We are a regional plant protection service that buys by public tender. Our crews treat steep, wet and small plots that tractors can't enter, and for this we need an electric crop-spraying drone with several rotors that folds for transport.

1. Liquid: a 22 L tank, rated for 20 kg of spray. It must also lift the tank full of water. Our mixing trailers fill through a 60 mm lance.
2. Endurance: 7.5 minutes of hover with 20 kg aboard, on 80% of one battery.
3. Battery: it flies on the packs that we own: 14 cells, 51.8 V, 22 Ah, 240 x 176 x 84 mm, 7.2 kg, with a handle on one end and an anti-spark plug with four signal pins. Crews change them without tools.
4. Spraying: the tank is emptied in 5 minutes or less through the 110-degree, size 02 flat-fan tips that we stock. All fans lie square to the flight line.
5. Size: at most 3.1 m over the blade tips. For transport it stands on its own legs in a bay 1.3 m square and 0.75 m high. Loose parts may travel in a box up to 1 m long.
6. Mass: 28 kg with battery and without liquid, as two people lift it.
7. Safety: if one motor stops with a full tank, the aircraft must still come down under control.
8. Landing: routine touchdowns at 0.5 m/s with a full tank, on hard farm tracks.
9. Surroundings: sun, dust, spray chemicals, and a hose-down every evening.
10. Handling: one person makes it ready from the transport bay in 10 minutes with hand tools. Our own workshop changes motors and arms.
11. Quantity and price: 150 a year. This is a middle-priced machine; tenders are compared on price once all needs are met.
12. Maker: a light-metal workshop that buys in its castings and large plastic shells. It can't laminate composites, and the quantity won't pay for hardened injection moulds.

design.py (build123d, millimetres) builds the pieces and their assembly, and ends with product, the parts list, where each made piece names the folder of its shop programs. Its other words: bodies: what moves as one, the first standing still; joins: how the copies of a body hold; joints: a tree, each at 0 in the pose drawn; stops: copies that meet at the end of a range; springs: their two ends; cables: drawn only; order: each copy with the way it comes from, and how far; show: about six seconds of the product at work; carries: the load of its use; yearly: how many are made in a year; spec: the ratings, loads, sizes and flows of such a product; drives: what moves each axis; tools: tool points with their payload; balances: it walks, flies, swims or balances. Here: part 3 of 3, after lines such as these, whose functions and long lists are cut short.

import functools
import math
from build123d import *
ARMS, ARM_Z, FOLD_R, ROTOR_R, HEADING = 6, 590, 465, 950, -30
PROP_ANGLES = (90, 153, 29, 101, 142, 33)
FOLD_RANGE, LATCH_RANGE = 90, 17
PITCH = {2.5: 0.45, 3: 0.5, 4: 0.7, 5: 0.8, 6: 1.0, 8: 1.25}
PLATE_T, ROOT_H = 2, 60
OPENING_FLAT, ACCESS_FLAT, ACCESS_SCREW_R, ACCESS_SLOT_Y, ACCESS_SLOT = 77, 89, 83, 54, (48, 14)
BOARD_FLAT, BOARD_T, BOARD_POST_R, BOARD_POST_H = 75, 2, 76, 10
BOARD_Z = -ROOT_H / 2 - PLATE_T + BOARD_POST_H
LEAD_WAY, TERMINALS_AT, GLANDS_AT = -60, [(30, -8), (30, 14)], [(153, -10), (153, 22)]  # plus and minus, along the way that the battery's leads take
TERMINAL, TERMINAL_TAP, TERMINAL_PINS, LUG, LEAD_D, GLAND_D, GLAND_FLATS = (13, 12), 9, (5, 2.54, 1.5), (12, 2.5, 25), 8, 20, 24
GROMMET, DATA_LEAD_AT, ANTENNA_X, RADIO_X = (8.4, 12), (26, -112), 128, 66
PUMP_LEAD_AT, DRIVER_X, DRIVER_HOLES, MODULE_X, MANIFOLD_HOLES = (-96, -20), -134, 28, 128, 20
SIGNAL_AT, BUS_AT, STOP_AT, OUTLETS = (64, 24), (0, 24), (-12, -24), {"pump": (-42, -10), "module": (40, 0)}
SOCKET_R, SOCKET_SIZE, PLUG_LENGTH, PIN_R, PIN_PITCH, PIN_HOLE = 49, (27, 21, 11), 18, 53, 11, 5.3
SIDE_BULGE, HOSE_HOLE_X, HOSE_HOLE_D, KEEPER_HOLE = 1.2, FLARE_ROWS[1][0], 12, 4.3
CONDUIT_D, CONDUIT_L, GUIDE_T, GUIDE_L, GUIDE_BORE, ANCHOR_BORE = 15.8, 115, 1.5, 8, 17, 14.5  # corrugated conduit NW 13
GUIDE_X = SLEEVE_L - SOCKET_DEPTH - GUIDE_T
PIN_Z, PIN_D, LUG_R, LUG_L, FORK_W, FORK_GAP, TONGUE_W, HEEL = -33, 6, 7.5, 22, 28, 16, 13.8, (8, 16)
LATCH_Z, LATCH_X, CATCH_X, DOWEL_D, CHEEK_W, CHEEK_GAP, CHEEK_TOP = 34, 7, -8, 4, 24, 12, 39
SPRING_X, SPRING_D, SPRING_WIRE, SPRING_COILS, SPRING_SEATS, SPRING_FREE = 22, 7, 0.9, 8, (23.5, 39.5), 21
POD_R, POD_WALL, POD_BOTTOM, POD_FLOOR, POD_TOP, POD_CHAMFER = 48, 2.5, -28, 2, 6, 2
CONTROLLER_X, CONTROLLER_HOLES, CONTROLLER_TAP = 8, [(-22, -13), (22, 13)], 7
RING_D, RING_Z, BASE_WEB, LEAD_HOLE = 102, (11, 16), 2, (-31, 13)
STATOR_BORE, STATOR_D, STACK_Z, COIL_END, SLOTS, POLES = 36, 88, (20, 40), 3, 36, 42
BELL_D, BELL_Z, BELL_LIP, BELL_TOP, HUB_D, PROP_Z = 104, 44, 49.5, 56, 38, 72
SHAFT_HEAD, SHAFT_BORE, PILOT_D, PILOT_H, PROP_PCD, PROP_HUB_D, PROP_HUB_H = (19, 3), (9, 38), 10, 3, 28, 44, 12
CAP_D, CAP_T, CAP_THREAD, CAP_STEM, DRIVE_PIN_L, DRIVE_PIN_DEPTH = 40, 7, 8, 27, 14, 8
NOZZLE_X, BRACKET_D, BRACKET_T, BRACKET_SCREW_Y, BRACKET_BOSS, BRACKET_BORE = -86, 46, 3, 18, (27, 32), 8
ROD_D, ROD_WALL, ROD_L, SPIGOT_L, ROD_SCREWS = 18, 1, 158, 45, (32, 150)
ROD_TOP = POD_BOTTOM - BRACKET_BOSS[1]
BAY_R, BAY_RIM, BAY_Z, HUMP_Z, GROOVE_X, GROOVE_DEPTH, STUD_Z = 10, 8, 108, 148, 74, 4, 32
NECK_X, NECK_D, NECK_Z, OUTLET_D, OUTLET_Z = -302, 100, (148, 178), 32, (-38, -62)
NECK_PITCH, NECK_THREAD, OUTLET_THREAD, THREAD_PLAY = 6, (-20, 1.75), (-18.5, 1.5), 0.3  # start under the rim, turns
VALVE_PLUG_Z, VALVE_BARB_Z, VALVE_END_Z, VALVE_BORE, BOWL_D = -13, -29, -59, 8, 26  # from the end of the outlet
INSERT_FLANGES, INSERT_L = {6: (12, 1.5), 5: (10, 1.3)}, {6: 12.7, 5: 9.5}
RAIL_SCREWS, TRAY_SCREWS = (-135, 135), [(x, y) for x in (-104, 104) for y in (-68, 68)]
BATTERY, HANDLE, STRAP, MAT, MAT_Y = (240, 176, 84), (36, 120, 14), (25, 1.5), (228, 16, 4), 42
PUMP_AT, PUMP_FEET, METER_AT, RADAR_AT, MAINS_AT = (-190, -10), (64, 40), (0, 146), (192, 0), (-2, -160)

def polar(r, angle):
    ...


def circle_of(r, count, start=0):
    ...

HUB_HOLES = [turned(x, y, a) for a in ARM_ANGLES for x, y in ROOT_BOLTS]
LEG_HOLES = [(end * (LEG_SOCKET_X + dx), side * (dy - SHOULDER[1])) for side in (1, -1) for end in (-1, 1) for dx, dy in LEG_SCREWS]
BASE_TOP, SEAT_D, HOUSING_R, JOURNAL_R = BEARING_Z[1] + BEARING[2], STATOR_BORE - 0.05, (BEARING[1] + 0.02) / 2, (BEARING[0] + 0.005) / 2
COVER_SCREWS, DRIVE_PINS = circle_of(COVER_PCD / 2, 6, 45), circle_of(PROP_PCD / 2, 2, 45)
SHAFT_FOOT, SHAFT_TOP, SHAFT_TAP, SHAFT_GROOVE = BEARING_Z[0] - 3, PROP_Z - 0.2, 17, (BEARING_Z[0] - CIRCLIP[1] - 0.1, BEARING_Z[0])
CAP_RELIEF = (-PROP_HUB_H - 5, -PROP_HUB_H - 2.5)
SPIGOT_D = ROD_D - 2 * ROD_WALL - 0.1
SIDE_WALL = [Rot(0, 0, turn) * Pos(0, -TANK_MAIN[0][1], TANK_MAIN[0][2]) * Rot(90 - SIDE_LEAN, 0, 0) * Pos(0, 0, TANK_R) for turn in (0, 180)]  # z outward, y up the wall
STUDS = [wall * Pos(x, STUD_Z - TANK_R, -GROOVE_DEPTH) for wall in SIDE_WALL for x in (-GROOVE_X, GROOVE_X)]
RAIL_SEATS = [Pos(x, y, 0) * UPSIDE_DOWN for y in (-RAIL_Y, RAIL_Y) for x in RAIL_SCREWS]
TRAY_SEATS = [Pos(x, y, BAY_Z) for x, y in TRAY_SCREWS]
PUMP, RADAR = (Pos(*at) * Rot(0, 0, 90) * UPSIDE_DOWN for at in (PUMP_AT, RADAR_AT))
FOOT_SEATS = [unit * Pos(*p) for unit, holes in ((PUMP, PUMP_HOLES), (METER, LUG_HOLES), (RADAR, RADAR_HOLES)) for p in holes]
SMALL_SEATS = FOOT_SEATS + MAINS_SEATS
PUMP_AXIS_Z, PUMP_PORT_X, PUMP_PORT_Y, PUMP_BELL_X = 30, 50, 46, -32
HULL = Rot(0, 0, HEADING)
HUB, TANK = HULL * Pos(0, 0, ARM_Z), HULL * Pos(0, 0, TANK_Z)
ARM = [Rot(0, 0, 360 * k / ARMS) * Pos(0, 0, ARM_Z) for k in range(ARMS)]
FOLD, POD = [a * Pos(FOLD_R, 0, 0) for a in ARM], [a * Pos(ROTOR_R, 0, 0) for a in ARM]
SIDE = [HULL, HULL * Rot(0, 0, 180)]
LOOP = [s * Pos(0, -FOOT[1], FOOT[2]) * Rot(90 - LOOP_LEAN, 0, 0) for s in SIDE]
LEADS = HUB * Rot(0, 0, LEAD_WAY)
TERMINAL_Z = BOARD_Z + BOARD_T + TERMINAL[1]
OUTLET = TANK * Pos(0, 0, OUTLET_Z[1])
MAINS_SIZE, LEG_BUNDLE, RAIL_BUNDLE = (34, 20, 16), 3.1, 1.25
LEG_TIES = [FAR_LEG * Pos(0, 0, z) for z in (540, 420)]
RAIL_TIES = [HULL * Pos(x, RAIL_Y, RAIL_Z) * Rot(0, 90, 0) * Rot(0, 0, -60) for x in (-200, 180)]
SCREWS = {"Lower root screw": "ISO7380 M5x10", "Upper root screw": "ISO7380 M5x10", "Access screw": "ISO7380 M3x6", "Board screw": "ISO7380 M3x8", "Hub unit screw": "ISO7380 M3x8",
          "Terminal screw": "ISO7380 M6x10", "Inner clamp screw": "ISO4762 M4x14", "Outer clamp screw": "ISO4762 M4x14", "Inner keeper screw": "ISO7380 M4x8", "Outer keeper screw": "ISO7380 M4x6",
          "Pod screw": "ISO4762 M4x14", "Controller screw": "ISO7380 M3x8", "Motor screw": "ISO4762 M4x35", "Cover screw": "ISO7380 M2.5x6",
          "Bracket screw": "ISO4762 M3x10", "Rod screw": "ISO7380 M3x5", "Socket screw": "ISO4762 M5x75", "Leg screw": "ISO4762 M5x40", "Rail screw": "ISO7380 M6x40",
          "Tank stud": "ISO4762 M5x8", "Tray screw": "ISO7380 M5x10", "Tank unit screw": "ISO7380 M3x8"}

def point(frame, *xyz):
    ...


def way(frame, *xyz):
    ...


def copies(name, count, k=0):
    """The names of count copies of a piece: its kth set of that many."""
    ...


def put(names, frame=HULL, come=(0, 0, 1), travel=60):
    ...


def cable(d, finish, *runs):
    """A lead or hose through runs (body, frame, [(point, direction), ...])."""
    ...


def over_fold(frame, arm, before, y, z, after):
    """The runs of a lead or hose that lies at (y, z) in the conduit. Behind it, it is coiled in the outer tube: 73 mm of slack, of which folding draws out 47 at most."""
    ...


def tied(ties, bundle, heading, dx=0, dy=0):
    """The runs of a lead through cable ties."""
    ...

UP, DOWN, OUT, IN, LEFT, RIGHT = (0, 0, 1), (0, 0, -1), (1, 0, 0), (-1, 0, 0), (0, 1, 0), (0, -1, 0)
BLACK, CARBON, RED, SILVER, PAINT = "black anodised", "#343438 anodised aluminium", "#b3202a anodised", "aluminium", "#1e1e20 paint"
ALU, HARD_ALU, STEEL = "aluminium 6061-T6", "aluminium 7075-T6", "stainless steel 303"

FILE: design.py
MADE = {"Lower plate": (HARD_ALU, CARBON), "Upper plate": (HARD_ALU, CARBON), "Access plate": (ALU, CARBON), "Power board": ("FR4", "green plastic"), "Damping pad": ("foam", "black rubber"),
        "Canopy": ("ASA", "#2fa6f2 plastic"), "Canopy block": ("ASA", "black plastic"), "Inner arm": ("aluminium A356", "#343438 paint"), "Inner hinge": (ALU, BLACK), "Outer hinge": (ALU, BLACK),
        "Hinge bush": ("phosphor bronze", "phosphor bronze"), "Hinge pin": ("stainless steel 420", "stainless steel"), "Latch lever": (ALU, BLACK), "Latch spring": ("stainless steel 304", "stainless steel"),
        "Outer tube": (ALU, CARBON), "Pod": (ALU, BLACK), "Pod cap": (ALU, BLACK), "Motor base": (ALU, RED), "Shaft": (STEEL, "stainless steel"), "Left-hand shaft": (STEEL, "stainless steel"),
        "Bell": (ALU, RED), "Bell cover": (ALU, RED), "Black propeller cap": (ALU, BLACK), "Propeller cap": (ALU, SILVER), "Nozzle bracket": (ALU, BLACK), "Nozzle rod": (ALU, CARBON),
        "Landing loop": (ALU, PAINT), "Rail": (ALU, PAINT), "Leg socket": (ALU, BLACK), "Tank": ("HDPE", "#f0f0f2 plastic"), "Battery tray": ("aluminium 5052-H32", SILVER),
        "Battery mat": ("rubber EPDM", "black rubber"), "Rail sleeve": (ALU, PAINT), "Leg post": (HARD_ALU, RED), "Cross tie": (ALU, BLACK),
        "Conduit anchor": ("acetal (POM)", "black plastic"), "Conduit guide": ("acetal (POM)", "black plastic")}


def thread(male, d, pitch, start, end):
    return {"male": male, "d": d, "pitch": pitch, "from": list(start), "to": list(end)}


def unit(name, finish, grams, material="PA6", **more):
    return {"bought": name, "finish": finish, "material": material, "grams": grams, **more}


MOTOR, PUMP_NAME = "frameless outrunner 8820, 36N42P, 100 rpm/V, 51.8 V 4 kW peak", "brushless motor 12 V 60 W with diaphragm pump head, 5 L/min at 0.4 MPa"
NOZZLE = "quick-cap nozzle with anti-drip valve, brass M3 insert and 110-02 flat-fan tip on a hexagon seat"
ARM_PLUG, MAIN_PLUG = "two-pole plug and board socket with 5 mm contacts, 100 V, 60 A steadily, 120 A peak", "anti-spark plug and socket with four signal pins, 200 A steadily, 500 A peak"
FILLER_CAP, STRAINER, VALVE = "vented tank cap 100 mm with gasket", "strainer bowl 50 mesh with gasket", "tank cock with swivel nut, gasket, strainer head and barb for 8 x 6 hose"
DOWEL, TIE, CRIMP_LUG = "hardened dowel pin ISO 8734 4 m6 x {}, C1", "cable tie 4.8 x 160, weatherproof", "crimp lug 16 mm2 M6 with {} sleeve"
pieces = {name: {"folder": name.lower().replace(" ", "_").replace("-", "_"), "material": material, "finish": finish} for name, (material, finish) in MADE.items()}
pieces |= {name: {"bought": size, "finish": "stainless steel"} for name, size in SCREWS.items()}
pieces |= {
    "Rail screw": {"bought": SCREWS["Rail screw"], "finish": "#1e1e20 paint", "material": "stainless steel 304"},
    "Tank stud": {"bought": SCREWS["Tank stud"], "finish": "#4a4a4e paint", "material": "stainless steel 304"},  # blanks a spare insert
    "Clinch nut": {"bought": "CLINCH M3"}, "Board post": {"bought": "STANDOFF M3x10"},
    "Canopy insert": {"bought": "INSERT M3x6"}, "Small tank insert": {"bought": "INSERT M3x6"},
    **{name: unit(f"flanged heat-set insert M{d} x {INSERT_L[d]}, flange {INSERT_FLANGES[d][0]}", "brass", grams, "brass C360", threads=[thread(False, d, PITCH[d], (0, 0, 0), (0, 0, -INSERT_L[d]))])
       for name, d, grams in (("Tank insert", 5, 1.8), ("Rail insert", 6, 3.6))},
    "Canopy stud": unit("ball stud 6 mm with M3 shank", "stainless steel", 1.7, STEEL, threads=[thread(True, 3, 0.5, (0, 0, 0), (0, 0, 5))]),
    "Root pin": unit("spring pin ISO 8752 6 x 12, stainless", "stainless steel", 1.6, "stainless spring steel 301"),
    **{name: unit(DOWEL.format(length), "stainless steel", grams, "stainless steel 420") for name, length, grams in (("Latch pin", CHEEK_W, 2.3), ("Catch pin", CHEEK_W, 2.3), ("Drive pin", DRIVE_PIN_L, 1.4))},
    "Rail washer": {"bought": "ISO7089 M6", "finish": "stainless steel"}, "Foot washer": unit("wide washer ISO 7093 M3, stainless", "stainless steel", 0.35, "stainless steel 304"),
    "Hinge nut": {"bought": "ISO7040 M5", "finish": "stainless steel"}, "Hinge disc spring": unit("conical spring washer DIN 6796 5, stainless", "stainless steel", 0.7, "stainless spring steel 301"),
    "Circlip": unit("circlip DIN 471 15 x 1, stainless", "stainless steel", 0.7, "stainless spring steel 301", flexible=True),
    "Wave spring": unit("wave spring for a 28 mm bearing, 2.8 free, 67 N at 2", "stainless steel", 0.5, "stainless spring steel 301", flexible=True),
    "Bearing outer ring": {"bought": "BEARING 6902"}, "Bearing inner ring": {"bought": "BEARING 6902"},
    "Stator": unit(MOTOR, "blackened steel", 420, "electrical steel M270-35A"), "Winding": unit(MOTOR, "copper", 55, "copper"), "Magnet ring": unit(MOTOR, "#18181a paint", 275, "mild steel S235"),
    "Clockwise propeller": unit("carbon propeller 34.7 x 11.5 in, clockwise", "#2e2e32 plastic", 170, "PA6-GF30"),
    "Anticlockwise propeller": unit("carbon propeller 34.7 x 11.5 in, anticlockwise", "#2e2e32 plastic", 170, "PA6-GF30"),
    "Motor controller": unit("potted field-oriented motor controller 14S 120 A in a heat-sink case, with stop input and plug-in leads, IP67", BLACK, 85, ALU,
                             threads=[thread(False, 3, 0.5, (*p, 0), (*p, CONTROLLER_TAP)) for p in CONTROLLER_HOLES]),
    "Board terminal": unit("board terminal M6 on 25 solder pins, 250 A", "silver", 15, "brass C360", threads=[thread(False, 6, 1, (0, 0, 0), (0, 0, -TERMINAL_TAP))]),
    "Plus lug": unit(CRIMP_LUG.format("red"), "red plastic", 7, "copper"), "Minus lug": unit(CRIMP_LUG.format("black"), "black plastic", 7, "copper"),
    "Cable gland": unit("cable gland M20 x 1.5 for 6 to 12 mm", "black plastic", 9, threads=[thread(True, GLAND_D, 1.5, (0, 0, 0), (0, 0, -9))]),
    "Gland nut": unit("lock nut M20 x 1.5", "black plastic", 1.5, threads=[thread(False, GLAND_D, 1.5, (0, 0, 0), (0, 0, 6))]),
    "Arm socket": unit(ARM_PLUG, "#f0c020 plastic", 8), "Arm plug": unit(ARM_PLUG, "#f0c020 plastic", 7),
    "Battery socket": unit(MAIN_PLUG, "black plastic", 24), "Battery plug": unit(MAIN_PLUG, "black plastic", 22),
    "Battery": unit("lithium polymer battery 14S 51.8 V 22 Ah 25 C with handle, fuse, thermistor and a protection board that reports over CAN", "#e4e5e8 plastic", 7200, "PC"),
    "Battery strap": unit("hook-and-loop strap 25 mm", "#d6d7da plastic", 18, "fabric"),
    "Leg tie": unit(TIE, "black plastic", 1), "Rail tie": unit(TIE, "black plastic", 1), "Hose grommet": unit("push-in grommet 6 x 12 x 7", "black rubber", 1, "rubber EPDM"),
    "Motor grommet": unit("push-in grommet 10 x 13 x 2", "black rubber", 1, "silicone"), "Duct grommet": unit("sleeve grommet 15 x 18 x 13", "black rubber", 1, "rubber EPDM"),
    "Grommet": unit("grommet 8 x 12 x 2", "black rubber", 1, "rubber EPDM"), "Canopy grommet": unit("grommet 4.5 x 8 x 2", "black rubber", 0.6, "rubber EPDM"),
    "Slot grommet": unit("oval grommet 48 x 14 x 2", "black rubber", 2, "rubber EPDM"),
    "Flight controller": unit("flight controller 5 V 3 W with gyroscopes, accelerometers and barometer, IP65", "#3c3c40 paint", 87, ALU),
    "Satellite receiver": unit("RTK satellite receiver with antenna 5 V 1 W, one of a pair that gives the heading", "black plastic", 45, "ABS"),
    "Radio receiver": unit("radio receiver 2.4 GHz 5 V 1 W", "black plastic", 18, "ABS"),
    "Stop receiver": unit("radio stop 2.4 GHz 5 V 1 W: receiver with latched output, and its two-button transmitter", "red plastic", 18, "ABS"),
    "Power module": unit("power module 15-100 V to 5 V 3 A, potted, IP67", "#3c3c40 paint", 41, ALU), "Height radar": unit("height radar 24 GHz 5 V 2 W, IP67", "black plastic", 90, "ABS"),
    "Pump driver": unit("pump driver 15-100 V to 12 V 6 A, three-phase, sensorless, potted, IP67", "#3c3c40 paint", 72, ALU, threads=[thread(False, 3, 0.5, (x, 0, 0), (x, 0, 7)) for x in (-DRIVER_HOLES, DRIVER_HOLES)]),
    "Pump": unit(PUMP_NAME, "black plastic", 300, "PP"), "Pump rotor": unit(PUMP_NAME, BLACK, 80, ALU), "Flow meter": unit("turbine flow meter 5 V, 0.3-8 L/min", "black plastic", 40, "acetal (POM)"),
    "Manifold": unit("push-in manifold, 8 mm to 6 x 6 mm", "black plastic", 35, "acetal (POM)", threads=[thread(False, 3, 0.5, (x, 0, 0), (x, 0, -8)) for x in (-MANIFOLD_HOLES, MANIFOLD_HOLES)]),
    "Outlet valve": unit(VALVE, "black plastic", 45, "PP"), "Valve plug": unit(VALVE, "black plastic", 9, "PP"), "Valve gasket": unit(VALVE, "black rubber", 2, "rubber FKM"),
    "Strainer": unit(STRAINER, "black plastic", 24, "PP"), "Strainer gasket": unit(STRAINER, "black rubber", 1, "rubber FKM"),
    "Filler cap": unit(FILLER_CAP, "#2f7fd8 plastic", 85, "PP"), "Cap gasket": unit(FILLER_CAP, "black rubber", 10, "rubber FKM"),
    "Nozzle body": unit(NOZZLE, "black plastic", 30, "PP", threads=[thread(False, 3, 0.5, (0, -SPIGOT_D / 2, ROD_L - ROD_SCREWS[1]), (0, -3, ROD_L - ROD_SCREWS[1]))]),
    "Nozzle cap": unit(NOZZLE, "#f2c21c plastic", 8, "PP"), "Nozzle tip": unit(NOZZLE, "#f2c21c plastic", 2, "acetal (POM)"),
}
for shaft, cap in (("Shaft", "Propeller cap"), ("Left-hand shaft", "Black propeller cap")):  # black marks the left-hand thread of the clockwise rotors
    pieces[shaft]["threads"] = [thread(False, CAP_THREAD, PITCH[CAP_THREAD], (0, 0, SHAFT_TOP - PILOT_H), (0, 0, SHAFT_TOP - SHAFT_TAP))]
    pieces[cap]["threads"] = [thread(True, CAP_THREAD, PITCH[CAP_THREAD], (0, 0, CAP_RELIEF[0]), (0, 0, -CAP_STEM))]

# One-piece blades have no room beside folded arms, so the propellers come off first. With the blades set across it, an arm may be lowered to SERVICE_FOLD as it is.
CAP_OFF, PROP_OFF, SERVICE_FOLD = 10 * 360, DRIVE_PIN_L - DRIVE_PIN_DEPTH + 1, 55
ACROSS_ARM = {f"rotor {k + 1}": 90 - (angle - 360 * k / ARMS) % 180 for k, angle in enumerate(PROP_ANGLES)}
bodies, joints, stops, springs, joins, drives, cables, arm_steps, last_steps = {"frame": ["Lower plate-1"]}, [], [], [], [], [], [], [], []

for k in range(ARMS):
    n, frame = k + 1, ARM[k]
    one, some = (lambda name: f"{name}-{n}"), (lambda name, count: copies(name, count, k))
    arm, latch, rotor = f"arm {n}", f"latch {n}", f"rotor {n}"
    hand = (-1, 1)[k % 2]
    propeller, cap, shaft = (f"{names[k % 2]}-{k // 2 + 1}" for names in (("Clockwise propeller", "Anticlockwise propeller"), ("Black propeller cap", "Propeller cap"), ("Left-hand shaft", "Shaft")))
    lift, undo, bushes, pins = f"propeller {n}", f"cap {n}", some("Hinge bush", 2), some("Drive pin", len(DRIVE_PINS))
    outer_rings, inner_rings = some("Bearing outer ring", 2), some("Bearing inner ring", 2)
    bodies[arm] = [*map(one, ("Outer hinge", "Conduit guide", "Latch pin", "Latch spring", "Outer keeper screw", "Outer tube", "Pod", "Pod cap", "Motor controller", "Motor base", "Stator",
                              "Wave spring", "Motor grommet", "Duct grommet", "Nozzle bracket", "Nozzle rod", "Nozzle body", "Nozzle cap", "Nozzle tip")), *bushes, *outer_rings,
                   *some("Outer clamp screw", 2), *some("Pod screw", 4), *some("Controller screw", 2), *some("Motor screw", 4), *some("Winding", 2), *some("Bracket screw", 2), *some("Rod screw", 2)]
    bodies[latch] = [one("Latch lever")]
    bodies[rotor] = [*map(one, ("Bell", "Circlip", "Magnet ring", "Bell cover")), shaft, *pins, *inner_rings, *some("Cover screw", len(COVER_SCREWS))]
    bodies[lift], bodies[undo] = [propeller], [cap]
    hub = {"on": rotor, "at": point(POD[k], 0, 0, PROP_Z), "comes_out": True, "holds_by": [cap, propeller]}
    joints += [{"name": f"fold {n}", "type": "hinge", "on": "frame", "moves": arm, "at": point(FOLD[k], 0, 0, PIN_Z), "axis": way(frame, *LEFT), "range": [0, FOLD_RANGE],
                "after": {undo: hand * CAP_OFF, lift: PROP_OFF, latch: LATCH_RANGE}, "holds_by": [one("Latch lever"), one("Catch pin")]},
               {"name": latch, "type": "hinge", "on": arm, "moves": latch, "at": point(FOLD[k], LATCH_X, 0, LATCH_Z), "axis": way(frame, *LEFT), "range": [0, LATCH_RANGE]},
               {"name": rotor, "type": "hinge", "on": arm, "moves": rotor, "at": point(POD[k], 0, 0, BASE_TOP), "axis": list(UP)},
               {"name": undo, "type": "screw", "moves": undo, "axis": list(UP), "pitch": hand * PITCH[CAP_THREAD], "range": sorted((0, hand * CAP_OFF)), **hub},
               {"name": lift, "type": "slide", "moves": lift, "axis": list(UP), "range": [0, PROP_OFF], "after": {undo: hand * CAP_OFF}, **hub}]
    stops += [{"joint": f"fold {n}", "at": end, "between": [one("Outer hinge"), one("Inner hinge")]} for end in (0, FOLD_RANGE)]
    stops += [{"joint": latch, "at": end, "between": [one("Latch lever"), one("Outer hinge")]} for end in (0, LATCH_RANGE)]
    springs += [{"copy": one("Latch spring"), "from": [arm, point(FOLD[k], SPRING_X, 0, SPRING_SEATS[0])], "to": [latch, point(FOLD[k], SPRING_X, 0, SPRING_SEATS[1])]}]
    drives += [{"joint": rotor, "by": [one("Stator"), one("Magnet ring")], "rated": 4.5, "peak": 10, "speed": 3600 * 6}]
    joins += [[one(a), one(b), how] for a, b, how in (
        ("Inner arm", "Inner hinge", "clamp"), ("Outer tube", "Outer hinge", "clamp"), ("Outer tube", "Pod cap", "clamp"), ("Latch pin", "Outer hinge", "press"),
        ("Catch pin", "Inner hinge", "press"), ("Stator", "Motor base", "glue"), ("Magnet ring", "Bell", "glue"), ("Canopy stud", "Canopy grommet", "snap"),
        ("Hose grommet", "Inner arm", "press"), ("Motor grommet", "Motor base", "press"), ("Duct grommet", "Pod", "press"))]
    joins += [[one("Canopy insert"), one("Canopy block"), "press"]]  # knurled and melted in
    joins += [[bush, one("Outer hinge"), "press"] for bush in bushes] + [[pin, one("Bell"), "press"] for pin in (shaft, *pins)]
    joins += [[f"Root pin-{n + ARMS * side}", one("Inner arm"), "press"] for side in (0, 1)]
    joins += [[outer_rings[0], one("Motor base"), "glue"]] + [[ring, shaft, "press"] for ring in inner_rings]
    joins += [[one("Arm socket"), "Power board-1", "solder"], [one("Canopy block"), "Canopy-1", "glue"], [one("Clinch nut"), "Upper plate-1", "press"], [one("Board post"), "Lower plate-1", "press"]]

    arm_steps += [
        {"group": f"bell {n}", "steps": [{"put": [one("Bell")]}, put(shaft, travel=80), put(pins), put([outer_rings[1], inner_rings[1]], come=DOWN), put(one("Magnet ring"), come=DOWN),
                                         put(one("Bell cover")), put(some("Cover screw", len(COVER_SCREWS)))]},
        {"group": f"motor {n}", "steps": [{"put": [one("Motor base")]}, put(one("Motor grommet"), come=DOWN), put([one("Stator"), *some("Winding", 2)]), put(one("Wave spring")),
                                          put(f"@bell {n}"), put([outer_rings[0], inner_rings[0]], come=DOWN), put(one("Circlip"), come=DOWN)]},
        {"group": f"outer {n}", "steps": [{"put": [one("Outer hinge")]}, put(bushes[0], frame, LEFT), put(bushes[1], frame, RIGHT), put(one("Latch spring")), put(one("Latch lever")),
                                          put(one("Latch pin"), frame, LEFT)]},
        {"group": f"pod {n}", "steps": [{"put": [one("Pod")]}, put(one("Duct grommet"), frame, IN, 80)]},
        {"group": f"limb {n}", "steps": [{"put": [one("Inner hinge")]}, put(f"@outer {n}", frame, OUT), put(one("Hinge pin"), frame, LEFT), put(one("Hinge disc spring"), frame, RIGHT),
                                         put(one("Hinge nut"), frame, RIGHT), put(one("Catch pin"), frame, LEFT), put(one("Conduit anchor"), frame, IN), put(one("Conduit guide"), frame, OUT),
                                         put(one("Inner arm"), frame, IN), put(one("Outer tube"), frame, OUT), put([one("Inner keeper screw"), one("Outer keeper screw")]),
                                         put(some("Inner clamp screw", 2) + some("Outer clamp screw", 2)), put(f"@pod {n}", come=DOWN), put(one("Pod cap")), put(some("Pod screw", 4)),
                                         put(one("Motor controller")), put(f"@motor {n}"), put(some("Motor screw", 4) + some("Controller screw", 2), come=DOWN), put(one("Hose grommet"), come=DOWN),
                                         put(one("Nozzle bracket"), come=DOWN), put(some("Bracket screw", 2), come=DOWN, travel=100), put(one("Nozzle rod"), come=DOWN),
                                         put([*map(one, ("Nozzle body", "Nozzle cap", "Nozzle tip"))], come=DOWN), put(some("Rod screw", 2), frame, RIGHT)]}]
    last_steps += [put(propeller), put(cap)]

    plug = (SOCKET_R + SOCKET_SIZE[0] + PLUG_LENGTH, BOARD_Z + BOARD_T + SOCKET_SIZE[2] / 2)
    # Corrugated conduit carries all four lines over the fold. It is anchored in the inner half and slides 42 mm in the outer, so that unfolding pushes it home.
    cables += [cable(CONDUIT_D, "black plastic", ("frame", frame, [((FOLD_R - GUIDE_X, 0, 0), OUT)]), (arm, frame, [((FOLD_R + x, 0, 0), OUT) for x in (GUIDE_X, CONDUIT_L - GUIDE_X)]))]
    for side, colour in ((-1, "red rubber"), (1, "black rubber")):
        cables += [cable(5, colour, *over_fold(frame, arm, [((plug[0], side * PIN_PITCH / 2, plug[1]), OUT), ((200, side * 7, -10), OUT), ((260, side * 7, -6), OUT)], side * 2.6, -2,
                                               [((850, side * 8, -11), OUT), ((900, side * 3.2, -13), OUT), ((ROTOR_R - 20, side * 8, -18), OUT)]))]
    cables += [cable(2.5, "white rubber", *over_fold(frame, arm, [((*SIGNAL_AT, plug[1] + 2), UP), ((90, 18, 6), (1, -0.3, 0)), ((200, 12, 4), OUT)], 4.6, 1.6,
                                                     [((850, 12, -3), OUT), ((900, 0, -7), OUT), ((ROTOR_R - 20, 0, -16), OUT)]))]
    cables += [cable(4.5, "black rubber", (arm, POD[k], [((-15 + x, 3 * y, POD_BOTTOM + POD_FLOOR + 13), (-1.4, 0, 1)), ((LEAD_HOLE[0] + x, y, 11), UP), ((LEAD_HOLE[0] + x, y, STACK_Z[0] - COIL_END), UP)]))
               for x, y in circle_of(2.6, 3, 60)]
    aside = (-1, 0, 1)[k % 3]  # clear of the landing loop's shoulder
    cables += [cable(6, "clear", *over_fold(frame, arm, [((26, 0, -46), OUT), ((165, 38 * aside, -48), OUT), ((HOSE_HOLE_X - 27 + 12 * abs(aside), 23 * aside, -54), (1, -1.5 * aside, 0)),
                                                         ((HOSE_HOLE_X, 0, -27), UP), ((HOSE_HOLE_X, 0, -20), UP), ((HOSE_HOLE_X + 30, 0, 7), OUT)], 0, 3.2,
                                            [((ROTOR_R + NOZZLE_X - 28, 0, 7), OUT), ((ROTOR_R + NOZZLE_X, 0, -21), DOWN), ((ROTOR_R + NOZZLE_X, 0, ROD_TOP - ROD_L + 2), DOWN)]))]

for name, copy, gasket, body, seat, x, axis in (("filler cap", "Filler cap-1", "Cap gasket-1", "frame", "Tank-1", NECK_X, UP), ("outlet", "Outlet valve-1", "Valve gasket-1", "frame", "Tank-1", 0, DOWN),
                                                ("strainer", "Strainer-1", "Strainer gasket-1", "outlet", "Outlet valve-1", 0, DOWN)):
    bodies[name] = [copy, gasket]
    joints += [{"name": name, "type": "screw", "on": body, "moves": name, "at": point(TANK, x, 0, 0), "axis": list(axis), "pitch": NECK_PITCH, "range": [0, 1080], "comes_out": True,
                "holds_by": [gasket, seat]}]
bodies["pump rotor"], bodies["cock"] = ["Pump rotor-1"], ["Valve plug-1"]
joints += [{"name": "pump", "type": "hinge", "on": "frame", "moves": "pump rotor", "at": point(TANK * PUMP, PUMP_BELL_X, 0, PUMP_AXIS_Z), "axis": way(TANK * PUMP, *OUT)},
           {"name": "cock", "type": "hinge", "on": "outlet", "moves": "cock", "at": point(OUTLET, 0, 0, VALVE_PLUG_Z), "axis": way(OUTLET, *LEFT), "holds_by": ["Valve plug-1", "Outlet valve-1"]}]
drives += [{"joint": "pump", "by": ["Pump-1", "Pump rotor-1"], "rated": 0.16, "peak": 0.2, "speed": 3000 * 6}]
sleeves = [copies("Rail sleeve", len(RAIL_SCREWS), k) for k in (0, 1)]
joins += [[f"Rail-{k + 1}", other, "weld"] for k in (0, 1) for other in (f"Landing loop-{k + 1}", *sleeves[k])]  # TIG; the welded frame is then solution treated and aged to T6
joins += [[tie, tube, "tie"] for name, tube in (("Leg tie", "Landing loop-2"), ("Rail tie", "Rail-2")) for tie in copies(name, 2)]
large, inserts, small = copies("Rail insert", len(RAIL_SEATS)), copies("Tank insert", len(TRAY_SEATS + STUDS)), copies("Small tank insert", len(SMALL_SEATS))
joins += [[insert, "Tank-1", "press"] for insert in large + inserts + small]  # knurled and melted in
joins += [[terminal, "Power board-1", "solder"] for terminal in copies("Board terminal", 2)]
joins += [[a, b, "glue"] for a, b in (("Damping pad-1", "Access plate-1"), ("Flight controller-1", "Damping pad-1"), ("Satellite receiver-1", "Upper plate-1"),
                                      ("Satellite receiver-2", "Upper plate-1"), ("Radio receiver-1", "Access plate-1"), ("Stop receiver-1", "Access plate-1"), ("Power module-1", "Lower plate-1"))]  # double-sided tape
joins += [[mat, "Battery tray-1", "glue"] for mat in copies("Battery mat", 2)]
joins += [["Battery strap-1", held, "tie"] for held in ("Battery-1", "Battery tray-1")]

# Supply rails, at 52 kg with 20 kg of liquid
#   51.8 V, 141 A in hover (165 A with 22 L on a run-down pack) and 500 A for seconds: fused battery > anti-spark plug (pulling it cuts every drive)
#     > two 16 mm2 silicone leads in black sleeves > glands > lugs bolted to the power board
#   51.8 V, 24 A in hover, 43 A with a motor out and 83 A at most, six times: board > arm plug > two 4 mm2 silicone leads in the arm > motor controller
#     > three 3.3 mm2 phase leads (105 A at most) > stator. The arms have no fuses, as one that blew would bring the aircraft down.
#   51.8 V, 1.3 A: board > 5 A fuse > pump driver; 12 V, 5 A: pump driver > three phase leads > pump
#   51.8 V, 0.2 A: board > 2 A fuse > power module; 5 V, 1.7 A: power module > flight controller > two satellite receivers, radio receiver, height radar and flow meter, each on its own lead
#   51.8 V, 0.03 A: board > 1 A fuse and 5 V converter on it > stop receiver
# Signals: flight controller > bus lead > board > a lead to each motor controller; flight controller > a lead to the pump driver. There are no brakes or encoders.
#   Radio stop: stop receiver > a core in a grounded screen > board, with a buffer for each arm > a core of each signal lead > the motor controller's stop input. 5 V stops the motor; a dead or broken line lets it run.
#   The pack reports its cells' volts, current, charge and temperature through the plug's signal pins, and the board's divider gives the bus voltage: either starts a return or a landing.
#   The heading comes from the two antennas, 256 mm apart, so no compass lies near the heavy currents.
# The thin leads have several cores and a keyed plug at each end
TOP, ON_DECK, MAINS_Z = BOARD_Z + BOARD_T, ROOT_H / 2 + 2 * PLATE_T, HUMP_Z + MAINS_SIZE[2] / 2
for (gland_r, gland_y), (lug_r, lug_y), side in zip(GLANDS_AT, TERMINALS_AT, (-1, 1)):
    v, between = MAINS_AT[1] - side * 4.5, 6 + side * 4.2  # between two leg posts
    cables += [cable(LEAD_D, "black rubber", ("frame", TANK, [((MAINS_AT[0] + MAINS_SIZE[0], v, MAINS_Z), OUT)]),
                     ("frame", LEADS, [((gland_r, gland_y, -58), UP), ((gland_r, gland_y, -22), UP), ((gland_r - 40, between, 16), IN),
                                       ((lug_r + LUG[2], lug_y, TERMINAL_Z + (LEAD_D + 1) / 2), IN)])),
               cable(LEAD_D, "black rubber", ("frame", TANK, [((-104 - side * 5, -BATTERY[1] / 2, MAINS_Z), RIGHT), ((MAINS_AT[0] - MAINS_SIZE[0], v, MAINS_Z), OUT)]))]
hatch = lambda dx, dy: [((PUMP_LEAD_AT[0] + dx, PUMP_LEAD_AT[1] + dy, z), DOWN) for z in (-24, -38)]
down_leg = lambda angle: [("frame", TANK, [((-150, 45 + angle / 30, 212), (-0.8, 1, -0.2))]), *tied(LEG_TIES, LEG_BUNDLE, DOWN, *polar(1.8, angle))]
for side, angle in ((1, 180), (0, 90), (-1, -90)):
    cables += [cable(2.5, "black rubber", ("frame", HUB, [((DRIVER_X + 23.5, -8 + side * 3, -12), OUT), *hatch(1, side * 2.5)]), *down_leg(angle),
                     ("frame", TANK, [((-276 + side * 2.5, 150, -32), (0.1, -1, -0.3)), ((-258 + side * 2.5, 20 + side * 4, -44), (0.3, -1, 0)), ((PUMP_AT[0] - 23, -20 + side * 3, -PUMP_AXIS_Z), OUT)]))]
for side, colour in ((1, "red rubber"), (-1, "black rubber")):
    cables += [cable(2.5, colour, ("frame", HUB, [((OUTLETS["pump"][0], OUTLETS["pump"][1] + side * 2.5, TOP + 14), UP), ((-75, side * 2, 12), IN), ((DRIVER_X + 23.5, 4 + side * 2, -12), IN)])),
               cable(2.5, colour, ("frame", HUB, [((OUTLETS["module"][0], OUTLETS["module"][1] + side * 2.5, TOP + 14), UP), ((68, side * 2, 16), OUT), ((MODULE_X - 26, side * 2, -22), OUT)]))]
to_controller = lambda x, side: [((x, side * 36, ON_DECK + 16), (0, side, 0)), ((x, side * ACCESS_SLOT_Y, ON_DECK - 2), DOWN)]
cables += [
    cable(4, "black rubber", ("frame", HUB, [*to_controller(-8, 1), ((*BUS_AT, TOP + 8), DOWN)])),
    cable(3, "black rubber", ("frame", HUB, [*to_controller(10, 1), ((50, 30, 16), (1, -0.5, -0.2)), ((MODULE_X - 26, 10, -22), OUT)])),
    cable(2.5, "white rubber", ("frame", HUB, [*to_controller(-16, 1), ((-62, 30, 12), (-1, -0.5, -0.2)), ((DRIVER_X + 23.5, 12, -12), IN)])),
    # The leads on the deck bow, so that the flight controller floats on its pad
    *[cable(2.5, "black rubber", ("frame", HUB, [((end * 24, 26, ON_DECK + 9), (end, 0, 0)), ((end * 72, 38, ON_DECK + 6), (end, 0, 0)), ((end * (ANTENNA_X - 15), 20, ON_DECK + 3), (3 * end, -4, 0))]))
      for end in (1, -1)],
    cable(2.5, "black rubber", ("frame", HUB, [((24, -26, ON_DECK + 9), OUT), ((RADIO_X - 12, -42, ON_DECK + 8), OUT), ((RADIO_X, -23, ON_DECK + 7), LEFT)])),
    cable(2.5, "white rubber", ("frame", HUB, [((-RADIO_X, -23, ON_DECK + 7), RIGHT), ((-20, -ACCESS_SLOT_Y, ON_DECK + 22), OUT), ((4, -ACCESS_SLOT_Y, ON_DECK - 2), DOWN), ((*STOP_AT, TOP + 8), DOWN)])),
    cable(2.5, "white rubber", ("frame", TANK, [((-92, -BATTERY[1] / 2, MAINS_Z + 6), RIGHT), ((MAINS_AT[0] - MAINS_SIZE[0], MAINS_AT[1], MAINS_Z + 6), OUT)])),
    cable(2.5, "black rubber", ("frame", TANK, [((MAINS_AT[0] + MAINS_SIZE[0], MAINS_AT[1], MAINS_Z + 6), OUT), ((44, -146, 192), (-0.4, 0.6, 1))]),
          ("frame", HUB, [((*DATA_LEAD_AT, -38), UP), ((*DATA_LEAD_AT, -24), UP), ((16, -78, 16), (-0.2, 1, 0.2)), ((12, -ACCESS_SLOT_Y, ON_DECK - 2), UP), ((12, -36, ON_DECK + 16), LEFT)])),
    cable(2.5, "black rubber", ("frame", HUB, [*to_controller(-12, -1), ((-55, -38, 12), (-1, 0.4, 0)), *hatch(-1.5, 1.5)]), ("frame", TANK, [((-52, 26, 226), (1, 1, 0)), ((-22, 88, 222), (0.3, 1, -0.3)), ((0, METER_AT[1] - 17, HUMP_Z + 20), LEFT)])),
    cable(2.5, "black rubber", ("frame", HUB, [*to_controller(-4, -1), ((-55, -44, 10), (-1, 0.4, 0)), *hatch(-1.5, -1.5)]),
          *down_leg(0), ("frame", TANK, [((-240, 182, -4), (1, 0.3, -0.8))]), *tied(RAIL_TIES, RAIL_BUNDLE, UP), ("frame", TANK, [((205, 130, -10), (-0.2, -1, 0)), ((RADAR_AT[0] - 14, 34, -8), RIGHT)])),
    # Liquid: sump > cock > strainer > pump > flow meter > manifold, in 8 x 6 hose; then 6 x 4 hose to each tip, which passes 0.83 L/min at 0.33 MPa
    cable(8, "clear", ("frame", TANK, [((-40, 0, OUTLET_Z[1] + VALVE_BARB_Z), IN), ((PUMP_AT[0] + PUMP_PORT_Y, PUMP_AT[1] + PUMP_PORT_X, -PUMP_AXIS_Z), IN)])),
    cable(8, "clear", ("frame", TANK, [((PUMP_AT[0] - PUMP_PORT_Y, PUMP_AT[1] + PUMP_PORT_X, -PUMP_AXIS_Z), IN), ((-278, 80, 10), (0, 0.6, 1)), ((-262, 104, 110), (0.3, 0, 1)), ((-200, 96, 170), OUT),
                                       ((-33, METER_AT[1], HUMP_Z + 18), OUT)])),
    cable(8, "clear", ("frame", TANK, [((33, METER_AT[1], HUMP_Z + 18), OUT), ((70, 120, 186), (0, -1, 0.6))]), ("frame", HUB * Rot(0, 0, 60), [((34, 0, -56), IN)])),
]

leg_steps = [{"group": f"loop {k + 1}", "steps": [{"put": [f"Landing loop-{k + 1}"]}, put(f"Rail-{k + 1}", LOOP[k], RIGHT, 120), put(sleeves[k], travel=30),
                                                  put(f"Leg socket-{2 * k + 1}", SIDE[k], OUT, 45), put(f"Leg socket-{2 * k + 2}", SIDE[k], IN, 42), put(copies("Leg screw", 2, k), SIDE[k], RIGHT)]}
             for k in (0, 1)]
unit_screws, foot_washers = copies("Tank unit screw", len(SMALL_SEATS)), copies("Foot washer", len(FOOT_SEATS))
order = [
    *arm_steps, *leg_steps,
    {"group": "board", "steps": [{"put": ["Power board-1"]}, put(copies("Arm socket", ARMS) + copies("Board terminal", 2))]},
    {"group": "lid", "steps": [{"put": ["Upper plate-1"]}, put(copies("Clinch nut", ARMS), come=DOWN)]},
    {"group": "hub", "steps": [{"put": ["Lower plate-1"]}, put(copies("Board post", ARMS), come=DOWN), put(copies("Grommet", 2) + copies("Canopy grommet", ARMS)),
                               put(["Manifold-1", *copies("Cable gland", 2)], come=DOWN), put(copies("Hub unit screw", 2, 1) + copies("Gland nut", 2)),
                               put(["Pump driver-1", "Power module-1"]), put(copies("Hub unit screw", 2), come=DOWN), put("@board"), put(copies("Board screw", ARMS)),
                               *[put(f"@limb {k + 1}", travel=100) for k in range(ARMS)], put(copies("Root pin", ARMS, 1) + copies("Lower root screw", len(HUB_HOLES)), come=DOWN),
                               *[put(f"Arm plug-{k + 1}", ARM[k], OUT, 15) for k in range(ARMS)], put(copies("Leg post", len(LEG_HOLES))), put("@lid", travel=100),
                               put(copies("Root pin", ARMS) + copies("Upper root screw", len(HUB_HOLES)) + copies("Satellite receiver", 2))]},
    {"group": "deck", "steps": [{"put": ["Access plate-1"]}, put(copies("Slot grommet", 2)), put(["Damping pad-1", "Radio receiver-1", "Stop receiver-1"]), put("Flight controller-1")]},
    {"group": "canopy", "steps": [{"put": ["Canopy-1"]}, *[put(copies(name, ARMS), come=DOWN) for name in ("Canopy block", "Canopy insert", "Canopy stud")]]},
    {"put": ["Tank-1"]}, put(large + small[:4] + small[6:8], come=DOWN), put(inserts[:4] + small[4:6] + small[8:]),
    *[put(names[2 * k:2 * k + 2], TANK * SIDE_WALL[k]) for names in (inserts[4:], copies("Tank stud", 4)) for k in (0, 1)],
    put(["Flow meter-1", "Battery socket-1", "Battery tray-1"]), put(foot_washers[4:6]), put(unit_screws[4:6] + unit_screws[8:] + copies("Tray screw", 4)),
    put(copies("Battery mat", 2)), put(copies("Cross tie", 2), come=DOWN, travel=80),
    *[{"put": [f"@loop {k + 1}"], "path": [[0, 0, -3], [200 * v for v in way(SIDE[k], *RIGHT)]]} for k in (0, 1)],
    *[put(copies(name, len(RAIL_SEATS)), come=DOWN) for name in ("Rail washer", "Rail screw")],
    *[put(names, come=DOWN, travel=30) | {"lead": NECK_PITCH, "at": point(TANK, 0, 0, 0)} for names in (bodies["outlet"] + bodies["cock"], bodies["strainer"])],
    put(bodies["filler cap"], travel=30) | {"lead": NECK_PITCH, "at": point(TANK, NECK_X, 0, 0)},
    put(["Pump-1", "Pump rotor-1"], come=DOWN), put("Height radar-1", come=DOWN), *[put(names[:4] + names[6:8], come=DOWN) for names in (foot_washers, unit_screws)],
    put("@hub"), put(copies("Socket screw", len(LEG_HOLES)), travel=80), put(["Plus lug-1", "Minus lug-1"]), put(copies("Terminal screw", 2)),
    {"put": copies("Leg tie", 2) + copies("Rail tie", 2), "in_place": "tied"},
    put("@deck"), put(copies("Access screw", ARMS)), put("@canopy", travel=130),
    *last_steps, {"put": ["Battery-1"], "path": [[0, 0, 10], [1500 * v for v in way(HULL, *OUT)]]}, {"put": ["Battery strap-1"], "in_place": "tied"},
    put("Battery plug-1", come=IN, travel=20),
]


def every(joint, *values):
    """The values in turn for that joint of each arm."""
    return {f"{joint} {k + 1}": values[k % len(values)] for k in range(ARMS)}


product = {
    "name": "Crop-spraying hexacopter, 22 L",
    "yearly": 150,
    "pieces": pieces, "bodies": bodies, "joins": joins, "joints": joints, "stops": stops, "springs": springs, "drives": drives, "cables": cables, "order": order,
    "balances": True,
    "tools": [{"on": "Tank-1", "at": point(TANK, 0, 0, 55), "payload_kg": 22}],  # a full tank, 22 L of water
    "carries": [{"on": ["Tank-1"], "newtons": 230}],  # filled to the brim, 23.4 L
    "show": [{"move": every("latch", LATCH_RANGE) | ACROSS_ARM, "seconds": 0.4}, {"move": every("fold", SERVICE_FOLD), "seconds": 1.3},
             {"move": every("fold", 0), "seconds": 1.3}, {"move": every("latch", 0), "seconds": 0.3}, {"move": every("rotor", -1800, 1800) | {"pump": 1800}, "seconds": 3, "steady": True}],
    "spec": {"grams": 28000,
             "volts": 51.8, "watts": 7300, "run_hours": 0.125,  # hovering at 52 kg, as built with 20 kg of liquid, on 80% of the pack
             "loads": [{"on": f"Motor base-{k + 1}", "newtons": 220, "way": list(UP), "at": point(POD[k], 0, 0, BASE_TOP)} for k in (0, 1)]},  # all six pull so at full throttle
}
